# Three-axis pointing arm for a spacecraft

## Who needs it
Satellite builders who must deploy a small payload, aim it and hold it there. About 4 arms a year.

## What it must do
- Carry 2 kg, up to 100 mm across and 95 mm long, and drive it in any pose under Earth gravity. The payload needs no wiring.
- Reach at least 1.0 m from shoulder axis to wrist axis.
- Turn at least 160° at shoulder and elbow, and 80° each way at the wrist, at 2°/s or more.
- Aim in steps of 0.01° or finer, within 0.5°, and know its position after a power loss.
- Hold its aim unpowered. It moves for 3 minutes in 30 at most.

## Limits
- Folded length 1.0 m without the umbilical; mass 13 kg.
- Launch: 20 g, folded.
- Vacuum; joints at -40 to +60 °C. Little heat may pass to the host.
- No outer surface may float electrically.

## What it meets
- Pedestal at a panel's edge: six M8 in three columns 31 mm apart and two rows 41 mm apart; two 6 mm dowels 83 mm apart.
- Payload: ISO 9409-1-50-4-M6.
- Launch restraints, placed to suit the arm: a lined socket that opens to free an 11 mm pin, an M6 release bolt with a cone, and a 5 mm pin puller.
- 28 V supply, and 12 V for sensors. Motor drivers sit in the host. One MIL-DTL-38999 connector, shell 21, 79 contacts.

## Cost and maker
- €150,000 an arm for parts and assembly, with no tooling for single parts.
- The maker is a space-mechanisms firm with machining, sheet metal, composites, grinding, printing and a clean room; suppliers cast, forge, mould, plate, cut gears, sew and build electronics.

The designer's answer:

**What the arm must lift and survive**

1. **Ground gravity sizes the joints.** With the arm level and straight, the shoulder carries payload and flange (2.3 kg × 9.81 × 1.14 m = 26 N m), forearm (3.8 kg at about 0.75 m, 28 N m) and upper arm (3.3 kg at about 0.25 m, 8 N m): 62 N m. The elbow needs about 17 N m. The wrist axis runs through the payload, whose centre lies at most 50 mm off it: 20 N × 0.05 m = 1 N m.

2. **Launch must bypass the gears.** At 20 g, about 3.3 kg at the wrist gives 650 N and about 5 kg at the elbow gives 1,000 N. Both ends of the folded forearm therefore get a restraint.

**Folding a metre of reach into a metre**

3. **Two links.** One link with 1.0 m of reach is over a metre long with its joints. I take 610 mm and 520 mm. Folded, the arm measures 157 (stub pin) + 604 + 83 (shoulder blanket) = 844 mm.

4. **Offset elbow, canted tube.** The forearm lies 134 mm below the elbow end of the upper tube, so it folds under it. With parallel links, wrist axis and tube axis would be 88 mm apart beside the shoulder, where the blanketed bodies need 46 + 65 = 111 mm. An 8° cant in the upper elbow fitting adds 520 × tan 8° = 73 mm.

5. **A long base.** The base can is 148 mm long, so that the folding wrist and its payload pass the mounting bracket's tail. I estimate 5 mm of clearance with the shoulder on its hard stop. The open forearm reaches beyond the mounting plane, which the pedestal at the panel's edge allows.

**A joint with a hole through it**

6. **Strain wave gear, 100 to 1.** The cups reach into the output bearings, which shortens the joint. Size 25 is rated 67 N m for the shoulder; size 20, at 40 N m, would fall short. The elbow takes size 20 and the wrist size 14 (7.8 N m).

7. **A 4 to 1 spur stage before it.** A 0.55 N m stepper on the wave gear alone gives 55 N m at best, and a 1.8° step becomes 0.018°: both fail. With 18 and 72 teeth the total is 400 to 1 and the step 0.0045°. The shoulder then asks 62 / 400 = 0.16 N m of its motor before losses, the elbow 0.04 of 0.42 N m. Play in the spur teeth is divided by 100 at the joint.

8. **The harness runs on the axis.** A loop outside could snag on the blankets. The spur stage puts the motor 45 mm off centre, so the gear shaft can be hollow. A steel sleeve, fixed to the output, keeps the cables off the turning shaft, and plastic mouths guard its ends. The payload has no wires, so the wrist needs no passage: a geared stepper sits on its axis.

9. **Titanium round the output bearings.** Cooled by 60 K, an aluminium seat of 115 mm would shrink 115 × 60 × 11e-6 = 0.076 mm more than the steel ring, against 0.02 mm of play. Titanium grade 2 shrinks slightly less than steel. The small input bearings sit in aluminium, in seats bored 0.02 mm large.

10. **Brakes on the input.** The shoulder's brake needs 62 / 100 = 0.62 N m and has 1.5. The wrist has none: motor detent and friction hold about 3 N m, an estimate, against 1 N m.

11. **Absolute ring encoders on the outputs.** At 17 bits they resolve 0.003°, and position survives a power loss. Reed switches, then hardened pins in arcs, end the travel.

12. **One fast side for both large joints.** The same white drum, gear shaft, pinion, motor plate, brake and board serve shoulder and elbow. The drum is gear case, carrier and radiator.

**Links the cost aim can bear**

13. **Aluminium tubes, not carbon composite.** Composite would bend less with heat, but stock 6061 tube needs only sawing, reaming and paint. The upper tube is 60.3 × 1.5 mm. The full shoulder moment gives 62,000 / 3,980 mm³ = 16 MPa, or under 50 MPa locally at the dowel holes, of 275 at yield. Thermal bending stays open: 10 K across turns the upper tube's end by about 0.09° and the lower's by 0.15°.

14. **Bonded sockets in milled 7075 fittings.** Two dowels clock each tube end. The adhesive enters one hole until it shows at the other.

**Held for launch, warm and earthed**

15. **Foot and stub.** A 6 mm foot under the wrist has a 140° cup, flat enough to leave the host's cone as the shoulder lifts. At its bolt hole the stress is 650 N × 35 mm / 206 mm³ = 110 MPa in 7075, or double at the hole's edge; it yields at 460. An 11 mm titanium pin on a stub holds the elbow end: 1,000 N at its tip gives 22,000 / 131 mm³ = 168 MPa, of 275. The pin puller enters the wrist flange's rim.

16. **Blankets, heaters and spacer.** Sixteen insulation blankets cover most of the arm; the middle of the upper tube stays bare and white. Two foil heaters a joint, each with its own thermostat, warm the grease. A 4 mm laminate ring separates base and bracket.

17. **Earthing.** Every blanket and tube has its own lead to a tag. An earth wire bridges both large joints and the bonded sockets, and a sprung contact earths the payload flange. On plain film, clips and buttons would float. The blankets' outer polyimide therefore needs a clear coat of indium tin oxide (not in the model yet), the buttons are aluminium, the patches and tapes carbon-filled polyimide, and the cords metal-clad aramid. Silver-filled epoxy bonds clips, buttons, patches, blanket pins and earth posts, and all these tapes have a conductive adhesive. Carbon-filled tape also wraps the two cable bundles at the base, down to the metal of the can's outlets, and the rim of the laminate ring, where it laps onto the bracket. The bundles' labels are of the same tape, engraved by laser.

**Making four a year**

- Housings, hubs, retainers, drums and base can: turned, then milled and drilled. Bearing seat and spigot are cut in one chucking.
- Fittings, stub, foot and bracket: milled from block or plate, with corners a cutter can leave.
- Gear shaft and pinion: hobbed soft, hardened, ground on their fits.
- Flat covers: laser-cut. Elbow cover: turned from plate, 1.5 mm thick, since one of 0.9 mm sheet would need a spinning former. The extra 32 g load the shoulder with 0.032 × 9.81 × 0.61 = 0.2 N m.
- Blankets: cut flat. The shaped ones are sewn from flat-cut pieces, pinned to fit on the arm itself, since each sewing pad would serve one part. Foil folded into these seams joins the layers.
- Holes in tubes and round walls: drilled on a mill with an indexing head, which spares a jig.
- Bought: gear sets, bearings, motors, brakes, encoders, heaters, connectors, screws.

**Cables**

- Wires for all three joints, 72 and two chassis wires, end in the 79-way connector.
- In each large joint the bundle is clamped on both sides and lies untwisted near mid-range.
- Plugs on each board differ in size, so none can be swapped.

**Order of assembly and service**

1. Clean, bake and grease.
2. Build each slow side: bearings on hub, into housing; retainer with its sensors; output flange; flexspline and circular spline.
3. Build the fast side in its drum, and screw it on over collar and dowel. Add motor plate, brake and board.
4. Bond the tubes into their fittings.
5. Build up the base, tape the rim of its laminate ring and wrap its two blankets. Then join upper link, elbow, forearm and wrist to it with the weight supported, threading the harness on the way.
6. Fit covers, the other blankets with their leads, and the foot. Wrap the two cable bundles at the base. Sweep each axis for snags.

The shoulder's board comes out through the base hatch and the elbow's under its cover. The arm parts from the shoulder at a connector in the shoulder fitting. Blanket seams must be cut and sewn again for access.

**Check against the brief**

- Payload in any pose at 1 g: to be tested. The shoulder needs an estimated 63 of its rated 67 N m with the payload's centre 50 mm off the wrist axis, and heavier pieces or a stiff harness could use up that margin. Weigh the pieces first; above 67 N m it needs a stronger size 25 set.
- Payload size when folding: to be tested; 5 mm estimated. If tolerances and sag add up to more, the can must grow.
- Reach: met, 1.14 m (least 1.0). Folded length: met, 0.84 m (most 1.0).
- Mass: met by estimate, 10 kg from the class of arm and 11.5 kg from the pieces, of 13; to be weighed.
- Travel: met, 180°, 180° and ±90° (160°, 160° and ±80° asked). Speed: 2.4, 5.4 and 4.2°/s planned for 2; not shown until motor torque at speed is compared with grease drag at -40 °C.
- Step: met, 0.0045° of 0.01°. Aim within 0.5°: to be tested, with tube bending as the main doubt: 0.24° at 10 K across both. The true gradient has to be worked out.
- Position after power loss: met, by absolute encoders.
- Unpowered hold: met at shoulder and elbow, 0.63 and 0.18 of 1.5 N m; to be tested at the wrist.
- Duty, 20 g, vacuum and temperature: to be tested, after sums for the windings' heat and the launch load on screws and bearings.
- Heat to the host: to be tested. Steel screws and dowels bridge the spacer: the ring passes about 0.4 W/K, the screws 0.6 more and the dowels, where they touch the can, up to another 0.6. The buyer must give a limit in watts; titanium ones would pass less.
- Earthing: to be tested. Blankets, the small items on them, the outer cables and the rim of the laminate ring all have a conducting path once the blankets' coat is specified. With 100 kΩ to its tag and an assumed charging current of 10 nA/cm², the base blanket's 580 cm² would stand at 580 × 10 nA × 100 kΩ = 0.6 V. Before any arm is released for flight, the resistance from each blanket, clip, button, tape, cord and wrap to its tag has to be measured and lie below 100 kΩ, as the blankets' coat can crack where it is creased. Charging of the white paint is to be tested, and a conducting grade named for it.
- Interfaces, supply and connector: met, with M8 at 31 and 41 mm, dowels at 83 mm and 74 wires on 79 contacts. The host must also hold a current regulator for each brake, which the buyer has yet to agree.
- Cost: not costed; quotes and hours have to be summed against €150,000. Aluminium tubes, shared joint parts, and catalogue gears and motors serve it.
- No tooling for single parts: met. The elbow cover is turned from plate, the shaped blankets are sewn from flat-cut pieces on the arm itself, and the holes are drilled with an indexing head. This costs hours, and the cover takes a little of the shoulder's margin.
- Open weakness: windings and sensors are single, so one failure can stop a joint. Ask the buyer whether they must be doubled.

design.py (build123d, millimetres) builds the pieces and their assembly, and ends with product, the parts list, where each made piece names the folder of its shop programs. Its other words: bodies: what moves as one, the first standing still; joins: how the copies of a body hold; joints: a tree, each at 0 in the pose drawn; couples: gears, screws, belts and cables; cables: drawn only; order: each copy with the way it comes from, and how far; show: about six seconds of the product at work; stands: false if it is held, hung or bolted down; mounted: what a wall, door or bench holds; hosted: borne by the machine named in part_of; part_of: the larger machine; carries: the load of its use; yearly: how many are made in a year; spec: the ratings, loads, sizes and flows of such a product; drives: what moves each axis; tools: tool points with their payload; unit: two parts of one bought reducer or screw. Part 1 of 4:

FILE: design.py
"""Three-axis pointing arm for a spacecraft: shoulder, offset elbow and wrist, under gold thermal blankets."""

import functools
import math
from collections import defaultdict, namedtuple

from build123d import *


# ---------------------------------------------------------------- skeleton
SHOULDER_HEIGHT = 309  # above the end of the umbilical connector
UPPER_LENGTH = 610  # shoulder axis to elbow axis, along the tube
CANT = 8  # the upper tube slopes by this much when the elbow axis is upright
OFFSET = 134  # the forearm lies so far below the upper tube
FORE_LENGTH = 520  # elbow axis to wrist axis
OPENING = 48  # the elbow, from folded
WRIST_RISE = 46  # the wrist axis above the forearm's
SHOULDER_FACE = 36  # the shoulder's output face behind the upper tube's axis
ELBOW_FACE = 32  # the elbow's output face below it
WRIST_SEAT = 10  # the wrist's gear seat beyond the forearm's middle plane

# ---------------------------------------------------------------- fits and threads
PLAY = 0.03  # taken off a pilot
LINK_PLAY = 0.08  # taken off the wide pilots of the links
SPIGOT_PLAY = 0.07  # taken off the housings' two spigots, an H7/f7 fit
SPACER_PLAY = 0.1  # in the bore of a ring that only spaces
TIGHT = 0.02  # the interference of a press fit
SLIP = 0.02  # the play of a dowel in the piece that it locates, and of a bearing or spline in its H7 seat
LEAD = 0.5  # lead-in chamfer
EDGE = 0.3  # broken edge
PITCH = {2.5: 0.45, 3: 0.5, 4: 0.7, 5: 0.8, 6: 1}
CORE = {2.5: 2.05, 3: 2.5, 4: 3.3, 5: 4.2, 6: 5}
CLEAR = {2.5: 2.9, 3: 3.4, 4: 4.5, 5: 5.5, 6: 6.6, 8: 9}
SINK = 6.72  # head of an M3 countersunk screw, ISO 10642
UP, DOWN = (0, 0, 1), (0, 0, -1)

# kind: drill, sink, tap or ream; at: where the holes begin; way: where the drill points
Holes = namedtuple("Holes", "kind d depth at way blind", defaults=[DOWN, False])


def polar(r, angle, z=0):
    return (r * math.cos(math.radians(angle)), r * math.sin(math.radians(angle)), z)


def circle_of(count, pcd, z, start=0):
    return [polar(pcd / 2, start + 360 * k / count, z) for k in range(count)]


def at_level(places, z):
    return [(p[0], p[1], z) for p in places]


# ---------------------------------------------------------------- the three joints
# A joint's z runs from its output (-) to its motor (+), and is 0 on the circular spline's seat.
HUB_LIP = 2.5  # the shoulder behind the bearings' inner rings
RETAINER_LAP, BEARING_PROUD = 3, 0.3  # the retainer laps so far over the housing's spigot, out of which the front bearing stands
RETAINER_T = 8
LOCATOR, LOCATOR_SEAT = 3, 5  # the dowels that clock the retainer on the housing and the housing on its carrier; the length that is pressed in
FRONT_FLANGE, REAR_FLANGE = 4.5, 6  # of the housing
PILOT_DEPTH = 1.5
OUTPUT_BOSS = 2  # the pilot for the link
WASHER_T, WASHER_PILOT = 2.5, 3  # the flexspline's clamp washer
FRICTION_SHIM = 0.15  # diamond-coated, between flexspline and hub
STOP_DEPTH, STOP_PLAY = 3, 0.5  # the hard stops' arc, which runs a joint's overtravel past each end of its range
HEATER_W, HEATER_ARC, HEATER_T, THERMISTOR_T = 14, 120, 0.3, 2
HEATER_ANGLE, THERMISTOR_ANGLE, THERMOSTAT = 70, 4, (8, 3.5)  # from the leads; the thermostat's width and height
# The encoder's two rings lie between retainer and output flange, each centred by a rim. A ferrule clocks the stator, the stop pin the rotor.
ENCODER_GAP, ENCODER_T, ENCODER_RIM, FERRULE = 3, 1.2, 1, 3
REED, REED_ANGLE, MAGNET = (3, 10), 8.5, (3, 2)  # the limit switches, beside the ferrule
# At a range's end the magnet is REED_CLEAR from its switch (0.35 mT), on the hard stop 3.3 (3.5 mT). A switch of 1 to 2 mT opens at 6 to 4.5, and needs no setting.
REED_CLEAR = 8
PAYLOAD_DEPTH = 8  # of the payload's threads and dowel hole, which are blind and so shut off from the encoder
KEY_HOLE = 4  # for the key to the retainer's screws


class Joint:
    """The sizes of one joint, and the levels and holes that follow from them."""

    def __init__(self, name, **sizes):
        self.name = name
        vars(self).update(sizes)
        self.bore, self.outer, self.width = self.bearing
        self.back = -(self.ledge + 1 + HUB_LIP)  # rear face of the bearing pair
        self.front = self.back - 2 * self.width
        self.nose, self.spigot = self.front + RETAINER_LAP, self.front + BEARING_PROUD  # the housing's front face, and the end of its spigot
        self.keeper = self.nose - RETAINER_T  # the retainer's front face
        self.flange_back = self.keeper - ENCODER_GAP
        self.hub_front = self.flange_back - PILOT_DEPTH
        self.face = self.flange_back - self.flange_t  # the output face
        self.hub_nose = self.bore - 1
        self.cup_seat = -self.cup - FRICTION_SHIM  # the hub's floor
        self.washer_top = self.boss_t + WASHER_T - self.cup
        self.heater_z = self.nose + FRONT_FLANGE + 3.5
        self.stop_arc = [self.pose + self.range[0] - self.overtravel, self.pose + self.range[1] + self.overtravel]
        (n, pcd, m), solid = self.cup_bolts, not self.hub_recess
        self.cup_taps = Holes("tap", m, 2 * m if solid else self.ledge, circle_of(n, pcd, self.cup_seat), DOWN, solid)
        n, pcd, m = self.spline_bolts
        self.spline_taps = Holes("tap", m, self.ledge, circle_of(n, pcd, 0))
        n, pcd, m = self.retainer_bolts
        self.retainer_taps = Holes("tap", m, RETAINER_T, circle_of(n, pcd, self.keeper, self.lead_angle + 180 / n), UP)
        self.encoder_d, self.sensor_r = self.front_d - 2 * ENCODER_RIM, pcd / 2
        self.sensors = [polar(self.sensor_r, self.lead_angle + side * REED_ANGLE, self.keeper) for side in (-1, 0, 1)]  # upper limit, encoder, lower limit
        self.front_dowel = polar(self.sensor_r, self.lead_angle + 180)
        ahead = REED_ANGLE + math.degrees(REED_CLEAR / self.sensor_r)
        self.magnets = [polar(self.sensor_r, self.lead_angle + side * ahead - self.pose - end, self.flange_back) for side, end in zip((1, -1), self.range)]
        n, pcd, m = self.rear_bolts
        self.rear_taps = Holes("tap", m, REAR_FLANGE, circle_of(n, pcd, self.rear, 0 if solid else 180 / n))
        self.rear_dowel = polar(pcd / 2, 180 + (180 / n if solid else 0))
        n, pcd, m = self.hub_bolts
        self.hub_taps = Holes("tap", m, 2 * m + 0.5, circle_of(n, pcd, self.hub_front, 180 / n), UP, True)
        n, pcd, m = self.link_bolts
        self.link_taps = Holes("tap", m, PAYLOAD_DEPTH if solid else self.flange_t, circle_of(n, pcd, self.face, 180 / n if solid else 0), UP, solid)


# Bolt circles are (count, diameter, thread). Gear sizes, and the room round the cup and under its diaphragm (relief), are those of the strain wave cup sets 25, 20 and 14.
SHOULDER = Joint(
    "Shoulder", size=25, spline_d=85, spline_w=10, teeth_d=63.5, cup=21.8, boss_d=40, boss_t=5.3, boss_bore=20, input_hub=(25, 15, 5.2),
    spline_bolts=(12, 75, 4), cup_bolts=(8, 30, 4), bearing=(90, 115, 13), lip_d=97, abutment=108, ledge=7, ledge_bore=66.5,
    front_d=135, body_d=120, neck_d=94, rear_d=108, rear_bore=88, rear=16, retainer_bolts=(12, 126, 3), rear_bolts=(8, 100, 4),
    bell_bore=84, relief=2.5, hub_recess=73, hub_bolts=(8, 81, 4), stator_bore=119, rotor_bore=113, flange_t=7, face_d=143, pilot=94, link_bolts=(12, 130, 5),
    stop_pin=8, stop_length=20, stop_r=54.5, pose=-CANT, range=(0, 180), overtravel=4, motor_length=48, lead_angle=145,
)
ELBOW = Joint(
    "Elbow", size=20, spline_d=70, spline_w=7.5, teeth_d=50.8, cup=21.3, boss_d=32, boss_t=4.3, boss_bore=16, input_hub=(25, 15, 4.7),
    spline_bolts=(12, 62, 3), cup_bolts=(8, 24, 3), bearing=(70, 90, 10), lip_d=76, abutment=84, ledge=5.5, ledge_bore=53.5,
    front_d=108, body_d=95, neck_d=95, rear_d=108, rear_bore=89, rear=13, retainer_bolts=(8, 102, 3), rear_bolts=(8, 100, 4),
    bell_bore=64, relief=2, hub_recess=53, hub_bolts=(8, 61, 4), stator_bore=93, rotor_bore=89, flange_t=7, face_d=119, pilot=74, link_bolts=(12, 105, 4),
    stop_pin=6, stop_length=18, stop_r=42.8, pose=OPENING - 90, range=(-OPENING, 180 - OPENING), overtravel=5, motor_length=40, lead_angle=145,
)
WRIST = Joint(
    "Wrist", size=14, spline_d=50, spline_w=6, teeth_d=35.56, cup=18.5, boss_d=23, boss_t=3, boss_bore=11, input_hub=(14.6, 6, 4),
    spline_bolts=(6, 44, 3), cup_bolts=(6, 17, 3), bearing=(40, 52, 7), lip_d=43, abutment=49, ledge=5, ledge_bore=38,
    front_d=70, body_d=57, neck_d=57, rear_d=70, rear_bore=50, rear=13, retainer_bolts=(6, 63.5, 3), rear_bolts=(6, 61, 3),
    bell_bore=38, relief=1, hub_recess=0, hub_bolts=(6, 22, 3), stator_bore=55, rotor_bore=52, flange_t=13, face_d=63, pilot=31.5, link_bolts=(4, 50, 6),
    stop_pin=4, stop_length=14, stop_r=24.75, pose=0, range=(-90, 90), overtravel=8, motor_length=40, lead_angle=315,
)
WAVE_RATIO = 100
# The wave generators of shoulder and elbow float on Oldham hubs, and centre themselves in their circular splines.
OLDHAM_NECK, OLDHAM_LIP, OLDHAM_T, OLDHAM_DOG, OLDHAM_FLOAT = 19, (22, 1), 2.5, (4, 1.2), 0.25  # the hub's neck and lip; the cross ring, its dogs, and the float each way

# ---------------------------------------------------------------- the fast side, shared by shoulder and elbow; z from the housing's rear face
DRUM_D, DRUM_WALL, DRUM_SKIRT, SKIRT_WALL = 145, 2, 32, 1.5  # the white drum
RIM_D, RIM_H, RIM_T = 160, 14, 1.5  # the output flange's white rim, which laps over the drum
DRUM_WEB, DRUM_BOSS, DRUM_FLANGE, DRUM_REAR = 3, 6, 8, 19  # the flange gives its M4 screws two diameters of thread
DRUM_RECESS = (34, 136)  # the gear chamber's floor, from the bearing boss outward
DRUM_WINDOWS = (62, 10, [(22, 48), (74, 100), (127, 163), (197, 233), (260, 286), (312, 338)])  # radius, width, arcs
DRUM_PILOT, DRUM_COLLAR, DRUM_NOTCH, KEY_ANGLES = 4, 113, 14, (0, 90)  # the collar that centres the drum on the housing, and its notches for the set screws' key
DRUM_PCD = 151
DRUM_BOLTS, DRUM_DOWELS, PLATE_BOLTS = circle_of(8, DRUM_PCD, 0, 22.5), circle_of(2, DRUM_PCD, 0), circle_of(4, DRUM_PCD, 0, 45)
DOWEL = 4
PLATE_T, PLATE_BOSS_D, PLATE_BOSS_H, PLATE_BORE = 4, 31, 4, 21
PLATE_POCKETS, PLATE_SKIN = (59, 16, [(52, 112), (182, 305)]), 1.2  # blind, so that the gear chamber stays shut
PLATE_SLOT = (62, 10, [(127, 163)])  # for the leads from the housing
PLATE_BACK = DRUM_REAR + PLATE_T
MODULE, PINION_TEETH, WHEEL_TEETH, BACKLASH = 1, 18, 72, 0.08
CENTRES = MODULE * (PINION_TEETH + WHEEL_TEETH) / 2
WHEEL_Z, WHEEL_W, WHEEL_HOLES = 9.5, 5, (6, 44, 18)
PINION_Z, PINION_HUB_D, PINION_HUB, PINION_W = 2.2, 14, 6, 7  # from the motor's flange
INPUT_BEARING, INPUT_SEAT, INPUT_ABUTMENT = (17, 26, 5), 26.02, 23.5  # 6803, in seats that close to size at -40 deg C
FRONT_BEARING_Z, REAR_BEARING_Z = 1, DRUM_REAR - PLATE_BOSS_H
END_SHIM = (25.8, 22, 0.2)  # behind the rear bearing, chosen for 0.02 to 0.05 of end float
SHAFT_D, SHAFT_BORE, SHAFT_COLLAR, SHAFT_FLAT = 15, 12, 19.5, 0.4
SHAFT_FRONT, SHAFT_STEP, SHAFT_REAR = -19, -0.8, 47
CIRCLIP_Z, CIRCLIP_GROOVE = -16, (14.3, 1.1)  # DIN 471 15 x 1
FLAT_W, WAVE_FLAT_Z = 6.35, -4.3
MOTOR_SIDE, MOTOR_PITCH, MOTOR_PILOT, MOTOR_SHAFT = 42.3, 31, 22, (5, 16)  # NEMA 17
MOTOR_BOLTS = [(x * MOTOR_PITCH / 2, y * MOTOR_PITCH / 2, 0) for x in (-1, 1) for y in (-1, 1)]
BRAKE_D, BRAKE_H, BRAKE_ALL, BRAKE_SET_Z, BRAKE_BOLTS = 46, 15, 24, 21, circle_of(3, 38, 0)
SLEEVE_D, SLEEVE_WALL, SLEEVE_LENGTH, SLEEVE_NOSE = 11.112, 0.5, 98, 8  # it stands free in the gear shaft
SLEEVE_SEAT = (11, 16)  # reamed in the cup washer; the length that is ground on the sleeve
MOUTH_D, MOUTH_BORE, MOUTH_SOCKET, MOUTH_H = 15, 9.9, (11.2, 4), 3  # the flared guard on each end of the sleeve
BOARD_T, BOARD_BOX, BOARD_STANDOFF = 1.6, (-47, -31, -9, 31), 25
BOARD_BOLTS = [(x, y, 0) for x in (-40, -14) for y in (-26, 26)]
WAYS = {"harness": 26, "sensors": 12, "thermal": 10, "motor": 8, "brake": 4}  # each lead has a plug of its own size, so that no two can change places
BOARD_SOCKETS = {use: (WAYS[use], *place) for use, *place in (("harness", -31, 0, 90), ("motor", -27, -26, 0), ("brake", -42, -11, 90), ("thermal", -27, 26, 0), ("sensors", -42, 8, 90))}  # x, y, angle
SOCKET_H, PLUG_TOP = 5.6, 9
CLIP_D, CLIP_BAND, CLIP_REACH, CLIP_LEGS, CLIP_POST = 9, 1.2, 12, 2.6, (8, 14)  # harness clips and their posts
CLIP_AXIS = CLIP_D / 2 + CLIP_BAND
PLATE_CLIP, CLIP_STANDOFF, PLATE_EARTH = (CLIP_REACH, 25, 0), 45, (0, 42, 0)  # the screws of the clip and of the earth tag

# ---------------------------------------------------------------- the wrist's fast side
CAP_T, CAP_SPIGOT, CAP_PILOT, CAP_PILOT_H = 3.5, 3.2, 38, 2
CAP_BOLTS = circle_of(2, WRIST.rear_bolts[1], 0, 90)  # they hold the drive until the wrist is bolted to its fitting
GEARMOTOR_D, GEARMOTOR_PILOT, GEARMOTOR_BOLTS = 32, 19, circle_of(4, 26, 0, 45)
PAYLOAD_RECESS, PAYLOAD_DOWEL = 9, 6  # ISO 9409-1-50-4-M6
PAYLOAD_PLATE = 9.5  # the length of the flange's standard diameter
LOCK_PIN, LOCK_DEPTH, LOCK_Z = 5, 8, 4.5  # the hole under the flange's rim in which the host's pin puller holds the wrist for launch; its place behind the face
BRUSH, BRUSH_ANGLE, BRUSH_Z = (2.5, 12, 1.5), 195, 2.2  # the sprung contact that earths the flange: diameter, length, tip; its place in the retainer
HOOD_D, HOOD_WALL, HOOD_H, HOOD_CORNER, HOOD_VENT, HOOD_SLOT = 85, 0.8, 24.5, 8, 26, (18, 38)
WRIST_BOARD, WRIST_STANDOFF, WRIST_BOARD_BOLTS = (74, 36), 7, circle_of(3, 61, 0, 30)
WRIST_SOCKETS = {use: (WAYS[use], *polar(27, angle)[:2], angle + 90) for use, angle in (("harness", 212), ("sensors", 302), ("thermal", 348), ("motor", 90))}

# ---------------------------------------------------------------- base
# The can is so long that the wrist, with a payload of 100 x 95, folds past the bracket's tail with the shoulder on its hard stop.
CAN_LENGTH, CAN_BORE, CAN_D, CAN_FLANGE, CAN_FLOOR, CAN_OPENING = 148, 138, 141, 4, 8, 116
BASE_D, BASE_BOLTS, BASE_DOWELS, BASE_DOWEL = 144, circle_of(8, 130, 0, 22.5), circle_of(2, 128, 0), 6
OUTLET_Z, OUTLET_ANGLES = CAN_LENGTH - 24, (135, 85)  # the two harness outlets
PAD_R, PAD_W, PAD_LENGTH, PAD_FILLET = 74.5, 30, 40, 6.5  # the flat under each
OUTLET_BODY, OUTLET_FLANGE, OUTLET_SCREW = 18, (28, 2), 2.5
OUTLET_BOLTS = [(x, y, 0) for x in (-11, 11) for y in (-11, 11)]
SPACER_T, BRACKET_T, BRACKET_RING = 4, 16, 8  # the ring is thinner than the tail, so that its screws lie below the mounting face
SPACER_TAPE = (0.2, 6)  # the conductive tape round the spacer's rim: its thickness, and its lap on the bracket's ring
HATCH_SEAT, HATCH_T, HATCH_BOLTS = (116, 4), 0.91, circle_of(4, 108, 0)  # diameter, and the floor's thickness
HATCH_WINDOW = 100  # the way to the shoulder's board
TAIL_X, TAIL_W, TAIL_LENGTH, TAIL_PITCH = -25, 86, 178, 31  # its middle; the pitch of its screws across
TAIL_BOLTS = [(TAIL_X + k * TAIL_PITCH, y, 0) for k in (-1, 0, 1) for y in (115, 156)]
TAIL_DOWELS, TAIL_SLOT = (86, 169), (9, 8)  # a hole and a blind slot for the host's two 6 mm dowels; the slot's length and depth
TAIL_POCKET, TAIL_SKIN, TAIL_ROOT = (18, 80, 172), 2.5, (36, 12)  # between the ribs: width, from, to; the corner at which the full thickness ends on the ring
BASE_EARTH = polar(65, 270)

# ---------------------------------------------------------------- links
UPPER_TUBE_D, LOWER_TUBE_D, TUBE_WALL = 60.325, 38.1, 1.5
UPPER_SOCKET, UPPER_BORE, UPPER_WAY = 66, 60.7, 53  # outside, bonded bore and cable way
LOWER_SOCKET, LOWER_NECK, LOWER_BORE, LOWER_WAY = 44, 43.5, 38.4, 30
# Two dowels clock each tube in its socket. The adhesive is injected by one hole until it shows at the other, and its glass beads centre the tube.
TUBE_PIN, TUBE_PIN_AT, GLUE_HOLE = (3, 6), 25, 2  # the dowels; they and the holes lie so far from the tube's end
PAN_FLOOR, PAN_WALL, PAN_CORNER = 4, 1.6, 10
Pan = namedtuple("Pan", "joint radius height tower tower_x pocket_x root end axis cant clip_x earth")  # root and end: of the socket, along the tube
SHOULDER_PAN = Pan(SHOULDER, 73, 70, 70, 0, 145, 152, 205, SHOULDER_FACE, 0, 53, (84, 33, 0))
ELBOW_PAN = Pan(ELBOW, 59.5, 50, 76, 50, 66, 76, 126, ELBOW_FACE, CANT, 41, (41, 13, 0))
COUPLING, COUPLING_X, COUPLING_PITCH = (26, 28, 10), 100, 37  # the connector at which the arm parts from the shoulder, and its screws
COUPLING_BOLTS = [(COUPLING_X, side * COUPLING_PITCH / 2, 0) for side in (-1, 1)]
COVER_T, COVER_BOSS, COVER_VENT, COVER_VENTS = 0.91, 7, 16, (0, 60, 110)
COVER_BOLTS = [polar(74.5, angle) for angle in (90, 150, 210, 270)] + [(148.5, y, 0) for y in (-26, 26)]
RING_D, RING_ROOT, RING_STOP, RING_END, RING_FILLET = 142, 82, 74, 122, 6.5  # the lower elbow fitting and its socket
CONE_D, CONE_FOOT, CONE_TOP, CONE_H, CONE_T, CONE_BEND, CONE_VENT = 152, 130, 38, 28, 1.5, 4, 16.5  # the turned cover on it; its vent takes a cable bush
CONE_BOLTS = [(x, side * y, 0) for x, y in ((-71.5, 12), (70, 19)) for side in (-1, 1)]
STUB_PAD, STUB_FLAT, STUB_W = 76, 67, 24
STUB_OUTLINE = [(-STUB_PAD, 14), (-89, 14), (-89, 51), (-107, 51), (-107, 33), (-128, 33), (-128, -6), (-120, -16), (-STUB_PAD, -16)]  # about the forearm's axis
STUB_WINDOWS = [(16, -95, 1), (10, -98, 40), (12, -112, 23)]  # diameter, x, z
STUB_BOLTS, STUB_DOWELS = [(7, 7), (-7, -9)], [(-7, 7), (7, -9)]  # across and up
STUB_PIN_D, STUB_PIN_Z, STUB_PIN_SEAT, STUB_PIN_TIP = 11, 6, -128, -157
STUB_SHANK, STUB_COLLAR, STUB_GROOVE = (13, 18), (16, 2, 7), (11, 13, 16.5)
BAND_X, BAND_W, BAND_D, BAND_GAP, BAND_EAR, BAND_EARS = 269, 22, 46, 0.5, 31, (6, 11)
BAND_BOLTS = [(x, 0, z) for x in (-27, 27) for z in (6, 16)]
REST_SIZE, REST_BUTTONS, REST_BORE = (66, 9, 11), (33, 45, 57), (6, 3)  # the plate beside the band
WRIST_LUG, WRIST_RING_T, WRIST_WAY, WRIST_WINDOW = (-84, -38, -36, -32), 7, (16, -6), (16, -19, -43)  # end, root, tube stop, back face
WRIST_SHOULDER, BUSH_BORE, BUSH_FLANGE, BUSH_LENGTH = -12, 14, (18, 1), 4  # where the web leaves the socket; the cable bushes, which pass the plug
WRIST_EARTH = (-28.5, -17.5)  # on the socket's back face
# For launch the folded arm is held at both ends of the forearm: by the stub's pin, and by a cup under the wrist, which the host's release bolt draws onto a cone.
# The cup lies on the payload's side, near the centre of gravity of wrist and payload. It takes 650 N each way at 20 g, past the gears of shoulder and elbow.
SHELF_END, SHELF_Y, SHELF_FILLET = -19, (-72, -62), 5  # the wrist fitting's seat for the hold-down foot: its end, underside and top
FOOT_X, FOOT_W, FOOT_ROOT, FOOT_T, FOOT_CORNER = -26, 30, 46, 6, 4  # its middle, before the wrist axis; its width and length on the shelf. It lies under the socket, not flush with it
FOOT_BOLTS, FOOT_DOWELS = (-17, 17), (-7, 7)  # across the forearm
CUP_AT, CUP_LAND, CUP_D, CUP_ANGLE, RELEASE_BOLT = (-45, 52), 28, 18, 140, 6  # so flat a cone lets go as the shoulder lifts the arm
POST_SIZE, POST_R, POST_ANGLES, POST_SCREW_Z = (3, 10, 12), 76.6, (-88, 88), 7.5  # the blankets' earthing posts on the elbow's rim
POST_TENON, POST_PLAY = 12, 0.3

# ---------------------------------------------------------------- blankets
BLANKET = 1.5
# The inside of each blanket as rows along its link: x, y from, y to, z from, z to, corner radius
SHOULDER_ROWS = [(0, -46, 46, -81.5, 81.5, 12), (-20, -46, 46, -79.2, 79.2, 12), (-70, -46, 46, -68.5, 68.5, 12), (-125, -46, 42, -54.5, 54.5, 12),
                 (-152, -39, 40, -48, 48, 16), (-180, -37.5, 37.5, -42.5, 42.5, 28), (-210, -35, 35, -36, 36, 34), (-228, -32, 32, -32, 32, 31.5), (-234, -29.5, 29.5, -29.5, 29.5, 29)]
SHOULDER_FRONT, SHOULDER_COLLAR, SHOULDER_CUFF = -40.5, 62, -238
FACE_R, FACE_TIP = 82, [(-125, 53), (-155, 36)]
FLAP_R, FLAP_ARC, FLAP_SEAMS = (54, 83), (-146, 133), (-96, -43, -12, 18, 62, 89, 110)  # the rim's flaps, folded over the face
BUTTON_R, BUTTON_ANGLES = 66, (122, 99, 78, 47, 32, 5, -30, -56, -84, -108, -133)
BUTTON_D, BUTTON_T, BUTTON_SCREW = 12, 2.5, 2.5
PIN_FOOT, PIN_BODY, PIN_D = 9, 7, 5
ELBOW_ROWS = [(0, -73, 73, -85, 36, 20), (20, -71.5, 71.5, -85, 42, 22), (45, -60, 60, -82, 48, 25), (78, -47, 47, -58, 53, 25), (105, -41, 41, -44, 58, 30),
              (138, -38, 38, -32, 59, 35), (159, -32.5, 32.5, -11, 55, 32), (166, -29.5, 29.5, -6, 53, 29)]
ELBOW_HEM, ELBOW_CUFF, ELBOW_FLAP = -52, 169, (110, 243, 16)  # the end flap's arc and top
DRUM_TOP, DRUM_FOOT, CONE_TIP, CONE_R = -100, -159, -187, 20
FORE_ROWS = [(55, -25, 25, -29, 25, 6), (84, -25, 25, -29, 25, 7), (112, -24.5, 24.5, -28, 24, 21), (150, -23.5, 23.5, -27, 23, 23),
             (230, -21.5, 21.5, -24, 21, 21), (260, -20, 20, -20.5, 20, 19.5), (266, -18.5, 18.5, -18.5, 18.5, 18)]
STUB_SEAM, STUB_CUFF, STUB_NECK = -84, -140, (-19, 17, 17.5)  # the neck's bottom, top and half width
STUB_WRAPS = [([(-86.5, 54), (-110, 54), (-110, -19.5), (-86.5, -19.5)], 19.5), ([(-100, 36), (-135, 36), (-134, -2), (-122, -19), (-100, -19)], 17)]
WRIST_ROWS = [(-95, -18.5, 18.5, -64.5, -27.5, 18), (-85, -23.5, 23.5, -68, -22.5, 22), (-62, -25, 24.5, -68, -20, 22), (-42, -35, 24.5, -68, -14, 9),
              (-28, -44.5, 25, -68, -6, 9), (2, -45, 23, -64, 0, 13), (28, -45, 21, -57, 0, 14), (38, -40, 15, -49, 0, 12)]
WRIST_DRUM, WRIST_CUFF, WRIST_COLLAR = (45, -50, 13, 12), -97, 45  # radius, near face, far face, edge radius
WRIST_COLLAR_GAP = 5  # between the blanket's collar and the turning flange
SHELF_CUFF = (FOOT_W - 2 * BLANKET, FOOT_ROOT, 1.5)  # round the shelf: length, width, corner radius
TAB_SIZE, TAB_T, TAPE_SIZE = (21, 20), 0.5, (25, 11)
CLIP_SIZE, CLIP_SLOT, CLIP_BAR, CLIP_T, CLIP_PITCH = (13, 4.6), (10.4, 2), 1.6, 0.76, 8.5
EARTH_TAB = (8, 0.3)
RIM_TAB, RIM_WINDOW = polar(68, -70), 10  # the rim's earth tab lies in a hole of the face's blanket
TUBE_PATCH, TUBE_PATCH_AT = (10, 0.3), 10  # the foil that earths each tube, in its bore, so far from the elbow's end

BASE_FRAME = Pos(0, 0, SHOULDER_HEIGHT)
UPPER_FRAME = BASE_FRAME * Rot(0, -CANT, 0)  # the tube runs toward -x
ELBOW_FRAME = UPPER_FRAME * Pos(-UPPER_LENGTH, 0, 0) * Rot(0, CANT, 0)
FORE_FRAME = ELBOW_FRAME * Rot(0, 0, OPENING) * Pos(0, 0, -OFFSET)  # on the forearm's axis
WRIST_FRAME = FORE_FRAME * Pos(FORE_LENGTH, 0, WRIST_RISE)
SHOULDER.frame = BASE_FRAME * Pos(0, SHOULDER_FACE - SHOULDER.face, 0) * Rot(-90, 0, 0)
ELBOW.frame = FORE_FRAME * Pos(0, 0, OFFSET - ELBOW_FACE + ELBOW.face) * Rot(180, 0, 0) * Rot(0, 0, -90)
WRIST.frame = WRIST_FRAME * Pos(0, WRIST_SEAT, 0) * Rot(90, 0, 0)


# ================================================================ features that many pieces share
ON_FLOOR, FROM_TOP = (Align.CENTER, Align.CENTER, Align.MIN), (Align.CENTER, Align.CENTER, Align.MAX)


def chamfered(outline):
    """The (radius, z) corners of a turned outline of (diameter, z) or (diameter, z, chamfer)."""
    points, out = [Vector(p[0] / 2, p[1]) for p in outline], []
    for k, corner in enumerate(outline):
        here, sides = points[k], (points[k - 1], points[(k + 1) % len(points)])
        out += [here + (side - here).normalized() * corner[2] for side in sides] if len(corner) > 2 else [here]
    return [(p.X, p.Y) for k, p in enumerate(out) if (p - out[k - 1]).length > 1e-6]


def half_section(outline):
    with BuildSketch(Plane.XZ) as sketch:
        with BuildLine():
            Polyline(*chamfered(outline), close=True)
        make_face()
    return sketch.sketch


def drill(*patterns):
    """Cuts patterns of holes into the piece in hand. Threads are plain, at their major diameter."""
    for holes in patterns:
        with Locations(*[Plane(origin=p, z_dir=-Vector(holes.way)).location for p in holes.at]):
            Cylinder(holes.d / 2, holes.depth, align=FROM_TOP, mode=Mode.SUBTRACT)
            if holes.kind == "tap" and holes.blind:
                Cylinder(CORE[holes.d] / 2, holes.depth + 3 * PITCH[holes.d], align=FROM_TOP, mode=Mode.SUBTRACT)
            if holes.kind == "ream" and holes.blind:
                Cylinder(holes.d / 2 - 0.05, holes.depth + 1, align=FROM_TOP, mode=Mode.SUBTRACT)
            if holes.kind == "sink":
                Cone(holes.d / 2, SINK / 2, (SINK - holes.d) / 2, align=FROM_TOP, mode=Mode.SUBTRACT)


def turned(outline, *patterns):
    with BuildPart() as piece:
        revolve(half_section(outline), Axis.Z)
        drill(*patterns)
    return piece.part


def ring_outline(outside, bore, low, high, edge=EDGE):
    return [(bore, low, edge), (outside, low, edge), (outside, high, edge), (bore, high, edge)]


def clearance(taps, z, depth, way=DOWN, kind="drill"):
    """The clearance holes over a pattern of tapped ones."""
    return Holes(kind, CLEAR[taps.d], depth, at_level(taps.at, z), way)


def arc_slots(radius, width, arcs, z=0):
    with BuildSketch(Plane.XY.offset(z)) as sketch:
        for start, end in arcs:
            with BuildLine(mode=Mode.PRIVATE) as path:
                CenterArc((0, 0), radius, start, end - start)
            SlotArc(path.edge(), width)
    return sketch.sketch


def tangent(point, radius, side):
    """Where the line from a point touches a circle about the origin; side 1 lies anticlockwise from the point."""
    angle = math.atan2(point[1], point[0]) + side * math.acos(radius / math.hypot(*point))
    return (radius * math.cos(angle), radius * math.sin(angle))


def gear_outline(teeth, z):
    """Involute teeth of 20 degrees, the first on +x."""
    pitch = MODULE * teeth / 2
    base, root, tip = pitch * math.cos(math.radians(20)), pitch - 1.25 * MODULE, pitch + MODULE

    def involute(r):
        pressure = math.acos(min(base / r, 1))
        return math.degrees(math.tan(pressure) - pressure)

    def flank(r, middle, side):
        return polar(r, middle + side * (90 / teeth - math.degrees(BACKLASH / 2 / pitch) + involute(pitch) - involute(r)))

    start, step = max(base, root), 360 / teeth
    with BuildSketch(Plane.XY.offset(z)) as sketch:
        with BuildLine():
            for k in range(teeth):
                for side in (-1, 1):
                    ThreePointArc(*[flank(r, k * step, side) for r in (start, pitch, tip)])
                Line(flank(tip, k * step, -1), flank(tip, k * step, 1))
                gap = [flank(root, k * step, 1), flank(root, (k + 1) * step, -1)]
                Polyline(*([flank(start, k * step, 1), *gap, flank(start, (k + 1) * step, -1)] if start > root else gap))
        make_face()
    return sketch.sketch


# ================================================================ blankets
# A form is the body that a blanket is tailored over; grown by the blanket's thickness it is the outside.
def lofted(rows, grow, nose=0):
    """nose: the radius with which the last row's end is closed."""
    with BuildPart() as body:
        for x, y0, y1, z0, z1, corner in rows:
            with BuildSketch(Plane.YZ.offset(x + (grow if nose and x == rows[-1][0] else 0))):
                with Locations(((y0 + y1) / 2, (z0 + z1) / 2)):
                    RectangleRounded(y1 - y0 + 2 * grow, z1 - z0 + 2 * grow, corner + grow)
        loft(ruled=True)
        if nose:
            fillet(body.faces().sort_by(Axis.X)[-1].edges(), nose + grow)
    return body.part


def drum_form(outline, grow):
    """A turned form, from its (diameter, z) corners."""
    with BuildPart() as body:
        with BuildSketch(Plane.XZ):
            Polygon(*[(d / 2, z) for d, z in outline], *[(-d / 2, z) for d, z in outline[::-1]], align=None)
            if grow:
                offset(amount=grow, kind=Kind.INTERSECTION)
            split(bisect_by=Plane.YZ)
        revolve(axis=Axis.Z)
    return body.part


def round_end(row, grow, axis):
    """The first row of a loft, turned half round the joint's axis."""
    _, y0, y1, z0, z1, corner = row
    with BuildPart() as end:
        with BuildSketch(Plane.YZ):
            with Locations(((y0 + y1) / 2, (z0 + z1) / 2)):
                RectangleRounded(y1 - y0 + 2 * grow, z1 - z0 + 2 * grow, corner + grow)
            Rectangle(400, 400, align=(Align.CENTER, Align.MIN) if axis == Axis.Y else (Align.MIN, Align.CENTER), mode=Mode.INTERSECT)
        revolve(axis=axis, revolution_arc=180)
    return end.part


def cuff(radius, start, end, plane=Plane.YZ):
    with BuildPart() as body:
        with BuildSketch(plane.offset(start)):
            Circle(radius)
        extrude(amount=end - start)
    return body.part


@functools.cache
def shoulder_form(grow):
    with BuildPart() as form:
        add(lofted(SHOULDER_ROWS, grow))
        add(round_end(SHOULDER_ROWS[0], grow, Axis.Y))
        add(cuff(UPPER_TUBE_D / 2 + grow, SHOULDER_CUFF - 10, SHOULDER_CUFF + 20))
        add(cuff(DRUM_D / 2 + grow, 20, SHOULDER_COLLAR + 10, Plane.ZX))
    return form.part


@functools.cache
def elbow_form(grow):
    with BuildPart() as form:
        add(lofted(ELBOW_ROWS, grow))
        add(round_end(ELBOW_ROWS[0], grow, Axis.Z))
        add(cuff(UPPER_TUBE_D / 2 + grow, ELBOW_CUFF - 20, ELBOW_CUFF + 16, Plane.YZ.rotated((0, -CANT, 0))))
        add(drum_form([(DRUM_D, -95), (DRUM_D, -44), (DRUM_D - 50, -8)], grow))
    return form.part


@functools.cache
def fore_form(grow):
    foot, tip = DRUM_FOOT + OFFSET, CONE_TIP + OFFSET
    bottom, top, half = STUB_NECK
    with BuildPart() as form:
        add(drum_form([(2 * CONE_R, tip), (RIM_D - 22, foot - 2), (RIM_D - 5, foot), (RIM_D, foot + 3), (RIM_D, 45)], grow))
        add(lofted(FORE_ROWS, grow))
        add(cuff(LOWER_TUBE_D / 2 + grow, BAND_X - 20, BAND_X + 10))
        add(lofted([(x, -half, half, bottom, top, 3) for x in (-60, STUB_SEAM - 10)], grow))
    return form.part


@functools.cache
def stub_form(grow):
    bottom, top, half = STUB_NECK
    with BuildPart() as form:
        for outline, half_width in STUB_WRAPS:
            with BuildPart(mode=Mode.PRIVATE) as wrap:
                with BuildSketch(Plane.XZ):
                    Polygon(*outline, align=None)
                    if grow:
                        offset(amount=grow, kind=Kind.INTERSECTION)
                extrude(amount=half_width + grow, both=True)
                fillet(wrap.edges(), 4 + grow)
            add(wrap.part)
        add(lofted([(x, -half, half, bottom, top, 3) for x in (-100, STUB_SEAM + 10)], grow))
        add(cuff(STUB_PIN_D / 2 + grow, STUB_CUFF - 10, STUB_CUFF + 25, Plane.YZ.shift_origin((0, 0, STUB_PIN_Z))))
    return form.part


@functools.cache
def wrist_form(grow):
    radius, near, far, edge = WRIST_DRUM
    with BuildPart() as form:
        add(cuff(radius + grow, near - grow, far + grow, Plane.ZX))
        fillet(form.edges().filter_by(GeomType.CIRCLE), edge + grow)
        add(cuff(WRIST.front_d / 2 + WRIST_COLLAR_GAP + grow, 0, WRIST_COLLAR + 10, Plane.ZX))
        add(lofted(WRIST_ROWS, grow, nose=4))
        add(cuff(LOWER_TUBE_D / 2 + grow, WRIST_CUFF - 10, WRIST_CUFF + 20, Plane.YZ.shift_origin((0, 0, -WRIST_RISE))))
        with BuildSketch(Plane.XY.offset(SHELF_Y[1] + 5)):
            with Locations((FOOT_X, 0)):
                RectangleRounded(SHELF_CUFF[0] + 2 * grow, SHELF_CUFF[1] + 2 * grow, SHELF_CUFF[2] + grow)
        extrude(amount=-25)
    return form.part


# A panel is one side of its form, trimmed square: the form, two corners of the trim, and the side
Panel = namedtuple("Panel", "form low high side")
FAR = 300
SHOULDER_TOP = Panel(shoulder_form, (SHOULDER_CUFF, SHOULDER_FRONT, 0), (FAR, SHOULDER_COLLAR, FAR), "+Z")
SHOULDER_BOTTOM = Panel(shoulder_form, (SHOULDER_CUFF, SHOULDER_FRONT, -FAR), (FAR, SHOULDER_COLLAR, 0), "-Z")
ELBOW_NEAR = Panel(elbow_form, (-FAR, -FAR, ELBOW_HEM), (ELBOW_CUFF, 0, FAR), "-Y")
ELBOW_FAR = Panel(elbow_form, (-FAR, 0, ELBOW_HEM), (ELBOW_CUFF, FAR, FAR), "+Y")
FORE_NEAR = Panel(fore_form, (STUB_SEAM, -FAR, -FAR), (BAND_X, 0, DRUM_TOP + OFFSET), "-Y")
FORE_FAR = Panel(fore_form, (STUB_SEAM, 0, -FAR), (BAND_X, FAR, DRUM_TOP + OFFSET), "+Y")
STUB_NEAR = Panel(stub_form, (STUB_CUFF, -FAR, -FAR), (STUB_SEAM, 0, FAR), "-Y")
STUB_FAR = Panel(stub_form, (STUB_CUFF, 0, -FAR), (STUB_SEAM, FAR, FAR), "+Y")
WRIST_NEAR = Panel(wrist_form, (WRIST_CUFF, -FAR, SHELF_Y[0]), (FAR, 0, FAR), "-Y")
WRIST_FAR = Panel(wrist_form, (WRIST_CUFF, 0, SHELF_Y[0]), (FAR, WRIST_COLLAR, FAR), "+Y")


def tailored(panel):
    with BuildPart() as blanket:
        add(panel.form(BLANKET))
        add(panel.form(0), mode=Mode.SUBTRACT)
        with Locations(panel.low):
            Box(*(Vector(panel.high) - Vector(panel.low)), align=Align.MIN, mode=Mode.INTERSECT)
    return blanket.part


def make_shoulder_top_blanket():
    return tailored(SHOULDER_TOP)


def make_shoulder_bottom_blanket():
    return tailored(SHOULDER_BOTTOM)


def make_elbow_near_blanket():
    return tailored(ELBOW_NEAR)


def make_elbow_far_blanket():
    return tailored(ELBOW_FAR)


def make_forearm_near_blanket():
    return tailored(FORE_NEAR)


def make_forearm_far_blanket():
    return tailored(FORE_FAR)


def make_stub_near_blanket():
    return tailored(STUB_NEAR)


def make_stub_far_blanket():
    return tailored(STUB_FAR)


def make_wrist_near_blanket():
    return tailored(WRIST_NEAR)


def make_wrist_far_blanket():
    return tailored(WRIST_FAR)


BUTTON_PLACES = [polar(BUTTON_R, angle) for angle in BUTTON_ANGLES]
PIN_HOLES = Holes("drill", PIN_D + 0.5, BLANKET, BUTTON_PLACES, UP)


def make_shoulder_face_blanket():
    upper = [tangent(FACE_TIP[0], FACE_R, -1), *FACE_TIP]
    with BuildPart() as face:
        with BuildSketch():
            Circle(FACE_R)
            Polygon(*upper, *[(x, -y) for x, y in upper[::-1]], align=None)
        extrude(amount=BLANKET)
        drill(PIN_HOLES, Holes("drill", RIM_WINDOW, BLANKET, [RIM_TAB], UP))
    return face.part


def make_shoulder_rim_blanket():
    inner, outer = FLAP_R
    edges = [FLAP_ARC[0], *FLAP_SEAMS, FLAP_ARC[1]]
    with BuildPart() as rim:
        with BuildSketch():
            with BuildLine():
                CenterArc((0, 0), outer, FLAP_ARC[0], FLAP_ARC[1] - FLAP_ARC[0])
                flaps = [p for a, b in zip(edges, edges[1:]) for p in (polar(inner + 3, a + 2), polar(inner, (a + b) / 2), polar(inner + 3, b - 2), polar(outer - 9, b))]
                Polyline(polar(outer, FLAP_ARC[0]), *flaps[:-1], polar(outer, FLAP_ARC[1]))
            make_face()
        extrude(amount=BLANKET)
        drill(PIN_HOLES)
    return rim.part


# Blankets that are cut flat and wrapped round: inside radius, width, and the arc from +x
Wrap = namedtuple("Wrap", "radius width arc")
FORE_WRAP = Wrap(LOWER_TUBE_D / 2, FORE_LENGTH + WRIST_CUFF - BAND_X - BAND_W, 358)
COLLAR_WRAP = Wrap(RIM_D / 2 + 0.1, DRUM_FLANGE + PLATE_T + 2 * CAN_FLANGE + 0.5, 359)  # over the base's flanges and their screws
BASE_WRAP = Wrap(CAN_D / 2 + 0.1, CAN_LENGTH - 2 * CAN_FLANGE - 0.5, 359)
FLAP_WRAP = Wrap(ELBOW_ROWS[0][2] + BLANKET, ELBOW_FLAP[2] + 43, ELBOW_FLAP[1] - ELBOW_FLAP[0])
BASE_NOTCH = (OUTLET_ANGLES[1] - 19, OUTLET_ANGLES[0] + 19, BASE_WRAP.width - PAD_LENGTH - 1)  # round the outlets: degrees, and where it begins


def wrapped(wrap, *notches):
    inner = 2 * wrap.radius
    with BuildPart() as blanket:
        revolve(half_section([(inner, 0), (inner + 2 * BLANKET, 0), (inner + 2 * BLANKET, wrap.width), (inner, wrap.width)]), Axis.Z, wrap.arc)
        for start, end, z in notches:
            revolve(Rot(0, 0, start) * half_section([(inner - 2, z), (FAR, z), (FAR, FAR), (inner - 2, FAR)]), Axis.Z, end - start, mode=Mode.SUBTRACT)
    return blanket.part


def make_forearm_sleeve_blanket():
    return wrapped(FORE_WRAP)


def make_elbow_flap_blanket():
    return wrapped(FLAP_WRAP)


def make_base_blanket():
    return wrapped(BASE_WRAP, BASE_NOTCH)


def make_base_collar_blanket():
    return wrapped(COLLAR_WRAP)


def patch(size):
    with BuildPart() as film:
        with BuildSketch():
            RectangleRounded(*size, 1.5)
        extrude(amount=TAB_T)
    return film.part


def make_blanket_tab():
    return patch(TAB_SIZE)


def make_seam_tape():
    return patch(TAPE_SIZE)


def make_blanket_clip():
    with BuildPart() as clip:
        with BuildSketch():
            SlotOverall(*CLIP_SIZE, rotation=90)
            SlotOverall(*CLIP_SLOT, rotation=90, mode=Mode.SUBTRACT)
            Rectangle(CLIP_SLOT[1], CLIP_BAR)
        extrude(amount=CLIP_T)
    return clip.part


PIN_SHOULDER = -SHOULDER_FRONT - (SHOULDER_PAN.height - SHOULDER_FACE) - COVER_T  # the blanket stands off the cover by this much
PIN_TOP = PIN_SHOULDER + 2 * BLANKET
BLANKET_PIN_OUTLINE = [(0, 0), (PIN_FOOT, 0), (PIN_FOOT, 1.2), (PIN_BODY, 1.2), (PIN_BODY, PIN_SHOULDER), (PIN_D, PIN_SHOULDER), (PIN_D, PIN_TOP, EDGE), (0, PIN_TOP)]
PIN_TAP = Holes("tap", BUTTON_SCREW, 5, [(0, 0, PIN_TOP)], DOWN, True)
BUTTON_OUTLINE = [(CLEAR[BUTTON_SCREW], 0), (BUTTON_D, 0), (BUTTON_D, BUTTON_T, 1), (CLEAR[BUTTON_SCREW], BUTTON_T)]


def make_blanket_pin():
    return turned(BLANKET_PIN_OUTLINE, PIN_TAP)


def make_blanket_button():
    return turned(BUTTON_OUTLINE)


# ================================================================ the slow side of each joint
def housing_outline(j):
    flange, rear_flange = j.nose + FRONT_FLANGE, j.rear - REAR_FLANGE
    waist = [(j.body_d, -4), (j.neck_d, -4)] if j.neck_d < j.body_d else []
    seat, bore, spigot = j.spline_d + SLIP, j.outer + SLIP, j.body_d - SPIGOT_PLAY
    relief = [(j.rear_bore, j.rear, LEAD), (j.rear_bore, 4), (seat, 4, LEAD)] if j.rear_bore > j.spline_d else [(seat, j.rear, LEAD)]
    return [(bore, j.spigot, LEAD), (spigot, j.spigot, EDGE), (spigot, j.nose), (j.front_d, j.nose, EDGE), (j.front_d, flange), (j.body_d, flange), *waist, (j.neck_d, rear_flange),
            (j.rear_d - SPIGOT_PLAY, rear_flange), (j.rear_d - SPIGOT_PLAY, j.rear, LEAD), *relief, (seat, 0), (j.ledge_bore, 0),
            (j.ledge_bore, -j.ledge), (j.abutment, -j.ledge), (j.abutment, j.back), (bore, j.back)]


def lead_notch(j):
    """The sensors' leads lie in it, so that the retainer comes off with them."""
    return arc_slots(j.sensor_r + 2, 8, [(j.lead_angle - REED_ANGLE, j.lead_angle + REED_ANGLE)], j.nose)


CAP_TAPS = Holes("tap", 3, REAR_FLANGE, at_level(CAP_BOLTS, WRIST.rear))


def locator_hole(place, z, depth, way=DOWN, pressed=False):
    return Holes("ream", LOCATOR - TIGHT if pressed else LOCATOR + SLIP, depth, at_level([place], z), way)


def housing_holes(j):
    keys = [Holes("drill", KEY_HOLE, REAR_FLANGE, at_level(j.retainer_taps.at, j.rear))] if j.rear_d > 2 * j.sensor_r else []
    front = [clearance(j.retainer_taps, j.nose, FRONT_FLANGE, UP), locator_hole(j.front_dowel, j.nose, FRONT_FLANGE, UP)]
    return [*front, j.spline_taps, j.rear_taps, locator_hole(j.rear_dowel, j.rear, REAR_FLANGE, pressed=True), *keys, *([CAP_TAPS] if j is WRIST else [])]


def housing(j):
    with BuildPart() as case:
        revolve(half_section(housing_outline(j)), Axis.Z)
        extrude(lead_notch(j), FRONT_FLANGE, dir=UP, mode=Mode.SUBTRACT)
        drill(*housing_holes(j))
    return case.part


def hub_outline(j):
    lip, floor, nose, journal = j.back + HUB_LIP, j.cup_seat - j.ledge, j.hub_nose - PLAY, j.bore - SLIP / 2
    front = [(j.boss_bore, floor), (j.hub_recess, floor), (j.hub_recess, j.hub_front, EDGE)] if j.hub_recess else [(j.boss_bore, j.hub_front, LEAD)]
    return [(nose, j.hub_front, LEAD), (nose, j.front), (journal, j.front + 1), (journal, j.back), (j.lip_d, j.back), (j.lip_d, lip, EDGE),
            (j.bell_bore, lip, EDGE), (j.bell_bore, j.cup_seat), (j.boss_bore, j.cup_seat, LEAD), *front]


def hub_relief(j):
    """The flexspline's diaphragm bends into it."""
    with BuildSketch(Plane.XY.offset(j.cup_seat)) as relief:
        Circle(j.bell_bore / 2)
        Circle(j.boss_d / 2, mode=Mode.SUBTRACT)
    return relief.sketch


def output_hub(j):
    with BuildPart() as hub:
        revolve(half_section(hub_outline(j)), Axis.Z)
        extrude(hub_relief(j), j.relief, dir=DOWN, mode=Mode.SUBTRACT)
        drill(j.cup_taps, j.hub_taps)
    return hub.part


def retainer_outline(j):
    """Its recess takes the housing's spigot, and is faced to the measured bearings, so that the screws nip their outer rings."""
    gap, recess = j.lip_d + 0.8, j.body_d  # the gap round the preload ring is the labyrinth seal
    seat, rim = j.encoder_d + PLAY, j.keeper - ENCODER_RIM
    return [(gap, j.keeper, EDGE), (seat, j.keeper), (seat, rim, EDGE), (j.front_d, rim, EDGE), (j.front_d, j.nose), (recess, j.nose, EDGE), (recess, j.front),
            (j.abutment, j.front), (j.abutment, j.front - 0.6), (gap, j.front - 0.6)]


BRUSH_HOLE = Holes("drill", BRUSH[0], (WRIST.front_d - WRIST.lip_d) / 2, [polar(WRIST.front_d / 2, BRUSH_ANGLE, WRIST.keeper + BRUSH_Z)], polar(-1, BRUSH_ANGLE))


def retainer_holes(j):
    return [j.retainer_taps, Holes("ream", FERRULE + SLIP, RETAINER_T, j.sensors, UP), locator_hole(j.front_dowel, j.keeper, RETAINER_T, UP, pressed=True), *([BRUSH_HOLE] if j is WRIST else [])]


def stop_slot(j):
    return arc_slots(j.stop_r, j.stop_pin + STOP_PLAY, [j.stop_arc], j.keeper)


def retainer(j):
    with BuildPart() as ring:
        revolve(half_section(retainer_outline(j)), Axis.Z)
        extrude(stop_slot(j), STOP_DEPTH, dir=UP, mode=Mode.SUBTRACT)
        drill(*retainer_holes(j))
    return ring.part


def preload_outline(j):
    """Its length is finished to the measured stack, so that the inner rings close as the flange seats on the hub."""
    return ring_outline(j.lip_d, j.hub_nose + SPACER_PLAY, j.flange_back, j.front)

def flange_outline(j):
    rim, recess = j.flange_back + ENCODER_RIM, j.encoder_d + PLAY
    seat = [(recess, rim, EDGE), (recess, j.flange_back), (j.hub_nose, j.flange_back, EDGE), (j.hub_nose, j.hub_front)]
    if j is WRIST:  # ISO 9409-1-50-4-M6
        floor, step = j.face + PAYLOAD_RECESS, j.face + PAYLOAD_PLATE
        return [(j.pilot, j.face, LEAD), (j.face_d, j.face, LEAD), (j.face_d, step), (j.front_d, step, EDGE), (j.front_d, rim, EDGE), *seat,
                (j.boss_bore, j.hub_front), (j.boss_bore, floor), (j.pilot, floor)]
    boss, under, inside = j.face - OUTPUT_BOSS, j.rear - DRUM_SKIRT - 1, DRUM_D - 2 * RIM_T
    brim, slope = under - RIM_T, j.face + (DRUM_D - j.face_d) * 0.55
    bell = [(inside, slope + 1), (j.face_d + 10, rim)] if slope > rim else [(inside, rim)]
    return [(j.hub_recess, boss, EDGE), (j.pilot - LINK_PLAY, boss, LEAD), (j.pilot - LINK_PLAY, j.face), (j.face_d, j.face), (DRUM_D, slope), (DRUM_D, brim), (RIM_D, brim, LEAD),
            (RIM_D, brim + RIM_H, EDGE), (RIM_D - 2 * RIM_T, brim + RIM_H, EDGE), (RIM_D - 2 * RIM_T, under), (inside, under), *bell, *seat, (j.hub_recess, j.hub_front)]


def flange_seat(j):
    """Where the heads of the hub's screws bear."""
    return j.face + PAYLOAD_RECESS if j is WRIST else j.face - OUTPUT_BOSS


LOCK_HOLE = Holes("ream", LOCK_PIN + SLIP, LOCK_DEPTH, [(0, -WRIST.face_d / 2, WRIST.face + LOCK_Z)], (0, 1, 0), True)


def flange_holes(j):
    payload = [Holes("ream", PAYLOAD_DOWEL, PAYLOAD_DEPTH, [polar(j.link_bolts[1] / 2, 90, j.face)], UP, True), LOCK_HOLE] if j is WRIST else []
    hub = clearance(j.hub_taps, flange_seat(j), j.hub_front - flange_seat(j), UP, "sink" if j is WRIST else "drill")  # sunk, to leave the payload's recess free
    magnets = Holes("drill", MAGNET[0] + 0.1, MAGNET[1], j.magnets, DOWN, True)
    return [magnets, hub, j.link_taps, Holes("ream", j.stop_pin - TIGHT, j.flange_t, [(j.stop_r, 0, j.face)], UP), *payload]


def washer_outline(j):
    seat, tip, pilot = j.boss_t - j.cup, -j.cup - WASHER_PILOT, j.boss_bore - PLAY
    bore = SLEEVE_SEAT[0] if j.hub_recess else 6
    return [(bore, tip, EDGE), (pilot, tip, LEAD), (pilot, seat), (j.boss_d, seat), (j.boss_d, j.washer_top, EDGE), (bore, j.washer_top, EDGE)]


def washer_holes(j):
    return [clearance(j.cup_taps, j.washer_top, WASHER_T)]


def make_shoulder_housing():
    return housing(SHOULDER)


def make_shoulder_hub():
    return output_hub(SHOULDER)


def make_shoulder_retainer():
    return retainer(SHOULDER)


def make_shoulder_preload_ring():
    return turned(preload_outline(SHOULDER))


def make_shoulder_flange():
    return turned(flange_outline(SHOULDER), *flange_holes(SHOULDER))


def make_shoulder_cup_washer():
    return turned(washer_outline(SHOULDER), *washer_holes(SHOULDER))


def make_elbow_housing():
    return housing(ELBOW)


def make_elbow_hub():
    return output_hub(ELBOW)


def make_elbow_retainer():
    return retainer(ELBOW)


def make_elbow_preload_ring():
    return turned(preload_outline(ELBOW))


BRIM_Z = ELBOW.rear - DRUM_SKIRT - 1 - RIM_T


def post_mortise():
    with BuildSketch(Plane.XY.offset(BRIM_Z)) as mortise:
        for angle in POST_ANGLES:
            with PolarLocations(POST_R, 1, 180 - angle):
                SlotCenterToCenter(POST_SIZE[1], POST_SIZE[0] + POST_PLAY, rotation=90)
    return mortise.sketch


def make_elbow_flange():
    with BuildPart() as flange:
        revolve(half_section(flange_outline(ELBOW)), Axis.Z)
        extrude(post_mortise(), RIM_T, dir=UP, mode=Mode.SUBTRACT)
        drill(*flange_holes(ELBOW))
    return flange.part


def make_elbow_cup_washer():
    return turned(washer_outline(ELBOW), *washer_holes(ELBOW))


def make_wrist_housing():
    return housing(WRIST)


def make_wrist_hub():
    return output_hub(WRIST)


def make_wrist_retainer():
    return retainer(WRIST)


def make_wrist_preload_ring():
    return turned(preload_outline(WRIST))


def make_wrist_flange():
    return turned(flange_outline(WRIST), *flange_holes(WRIST))


def make_wrist_cup_washer():
    return turned(washer_outline(WRIST), *washer_holes(WRIST))


# ================================================================ the fast side of shoulder and elbow
DRUM_BORE, SKIRT_BORE, DRUM_STEP = DRUM_D - 2 * DRUM_WALL, DRUM_D - 2 * SKIRT_WALL, DRUM_REAR - DRUM_FLANGE
DRUM_OUTLINE = [(DRUM_D, -DRUM_SKIRT, LEAD), (DRUM_D, DRUM_STEP), (RIM_D, DRUM_STEP, EDGE), (RIM_D, DRUM_REAR, EDGE), (DRUM_BORE, DRUM_REAR, EDGE), (DRUM_BORE, DRUM_BOSS),
                (INPUT_SEAT, DRUM_BOSS, EDGE), (INPUT_SEAT, FRONT_BEARING_Z), (INPUT_ABUTMENT, FRONT_BEARING_Z), (INPUT_ABUTMENT, 0),
                (SHOULDER.rear_d, 0), (SHOULDER.rear_d, -DRUM_PILOT, EDGE), (SKIRT_BORE, -DRUM_PILOT), (SKIRT_BORE, -DRUM_SKIRT, LEAD)]
DRUM_TAPS = Holes("tap", 4, DRUM_FLANGE, at_level(DRUM_BOLTS, DRUM_REAR))
PLATE_TAPS = Holes("tap", 3, DRUM_FLANGE, at_level(PLATE_BOLTS, DRUM_REAR))
DRUM_HOLES = [clearance(SHOULDER.rear_taps, DRUM_WEB, DRUM_WEB), DRUM_TAPS, PLATE_TAPS, Holes("ream", DOWEL - TIGHT, DRUM_FLANGE, at_level(DRUM_DOWELS, DRUM_REAR))]
DRUM_LOCATOR = locator_hole(SHOULDER.rear_dowel, DRUM_WEB, DRUM_WEB)
DRUM_VENTS = [Holes("drill", 3.5, 4, [polar(DRUM_D / 2, a, WAVE_FLAT_Z + 1)], polar(-1, a)) for a in KEY_ANGLES]  # the key for the Oldham hub goes through them


def drum_relief():
    """Round the collar, and through it for the key."""
    with BuildSketch(Plane.XY.offset(-DRUM_PILOT)) as relief:
        Circle(DRUM_BORE / 2)
        Circle(DRUM_COLLAR / 2, mode=Mode.SUBTRACT)
        for angle in KEY_ANGLES:
            with PolarLocations(SHOULDER.rear_d / 2, 1, angle):
                Rectangle(DRUM_NOTCH + 6, DRUM_NOTCH)
    return relief.sketch


def make_white_drum():
    """Gear case, carrier and radiator in one."""
    with BuildPart() as drum:
        revolve(half_section(DRUM_OUTLINE), Axis.Z)
        with BuildSketch(Plane.XY.offset(DRUM_WEB)):
            Circle(DRUM_RECESS[1] / 2)
            Circle(DRUM_RECESS[0] / 2, mode=Mode.SUBTRACT)
        extrude(amount=DRUM_BOSS - DRUM_WEB, mode=Mode.SUBTRACT)
        extrude(arc_slots(*DRUM_WINDOWS), DRUM_BOSS, both=True, mode=Mode.SUBTRACT)
        extrude(drum_relief(), DRUM_PILOT - PILOT_DEPTH, dir=UP, mode=Mode.SUBTRACT)
        drill(*DRUM_HOLES, DRUM_LOCATOR, *DRUM_VENTS)
    return drum.part


MOTOR_HOLES = Holes("drill", CLEAR[3], PLATE_T, [(CENTRES + x, y, 0) for x, y, _ in MOTOR_BOLTS], UP)
BRAKE_HOLES = Holes("drill", CLEAR[3], PLATE_T, BRAKE_BOLTS, UP)
PLATE_HOLES = [MOTOR_HOLES, BRAKE_HOLES, clearance(DRUM_TAPS, 0, PLATE_T, UP), Holes("ream", DOWEL + SLIP, PLATE_T, DRUM_DOWELS, UP),
               Holes("tap", 3, PLATE_T, [*BOARD_BOLTS, PLATE_CLIP, PLATE_EARTH], UP), clearance(PLATE_TAPS, PLATE_T, PLATE_T, DOWN, "sink")]
PLATE_SEAT = INPUT_BEARING[2] + END_SHIM[2] - PLATE_BOSS_H  # the floor of the seat for the rear bearing and its shim
PLATE_OUTLINE = [(INPUT_SEAT, -PLATE_BOSS_H, EDGE), (PLATE_BOSS_D, -PLATE_BOSS_H, EDGE), (PLATE_BOSS_D, 0), (RIM_D, 0, EDGE), (RIM_D, PLATE_T, EDGE),
                 (PLATE_BORE, PLATE_T), (PLATE_BORE, PLATE_SEAT), (INPUT_SEAT, PLATE_SEAT)]
MOTOR_SEAT = MOTOR_PILOT + 0.1
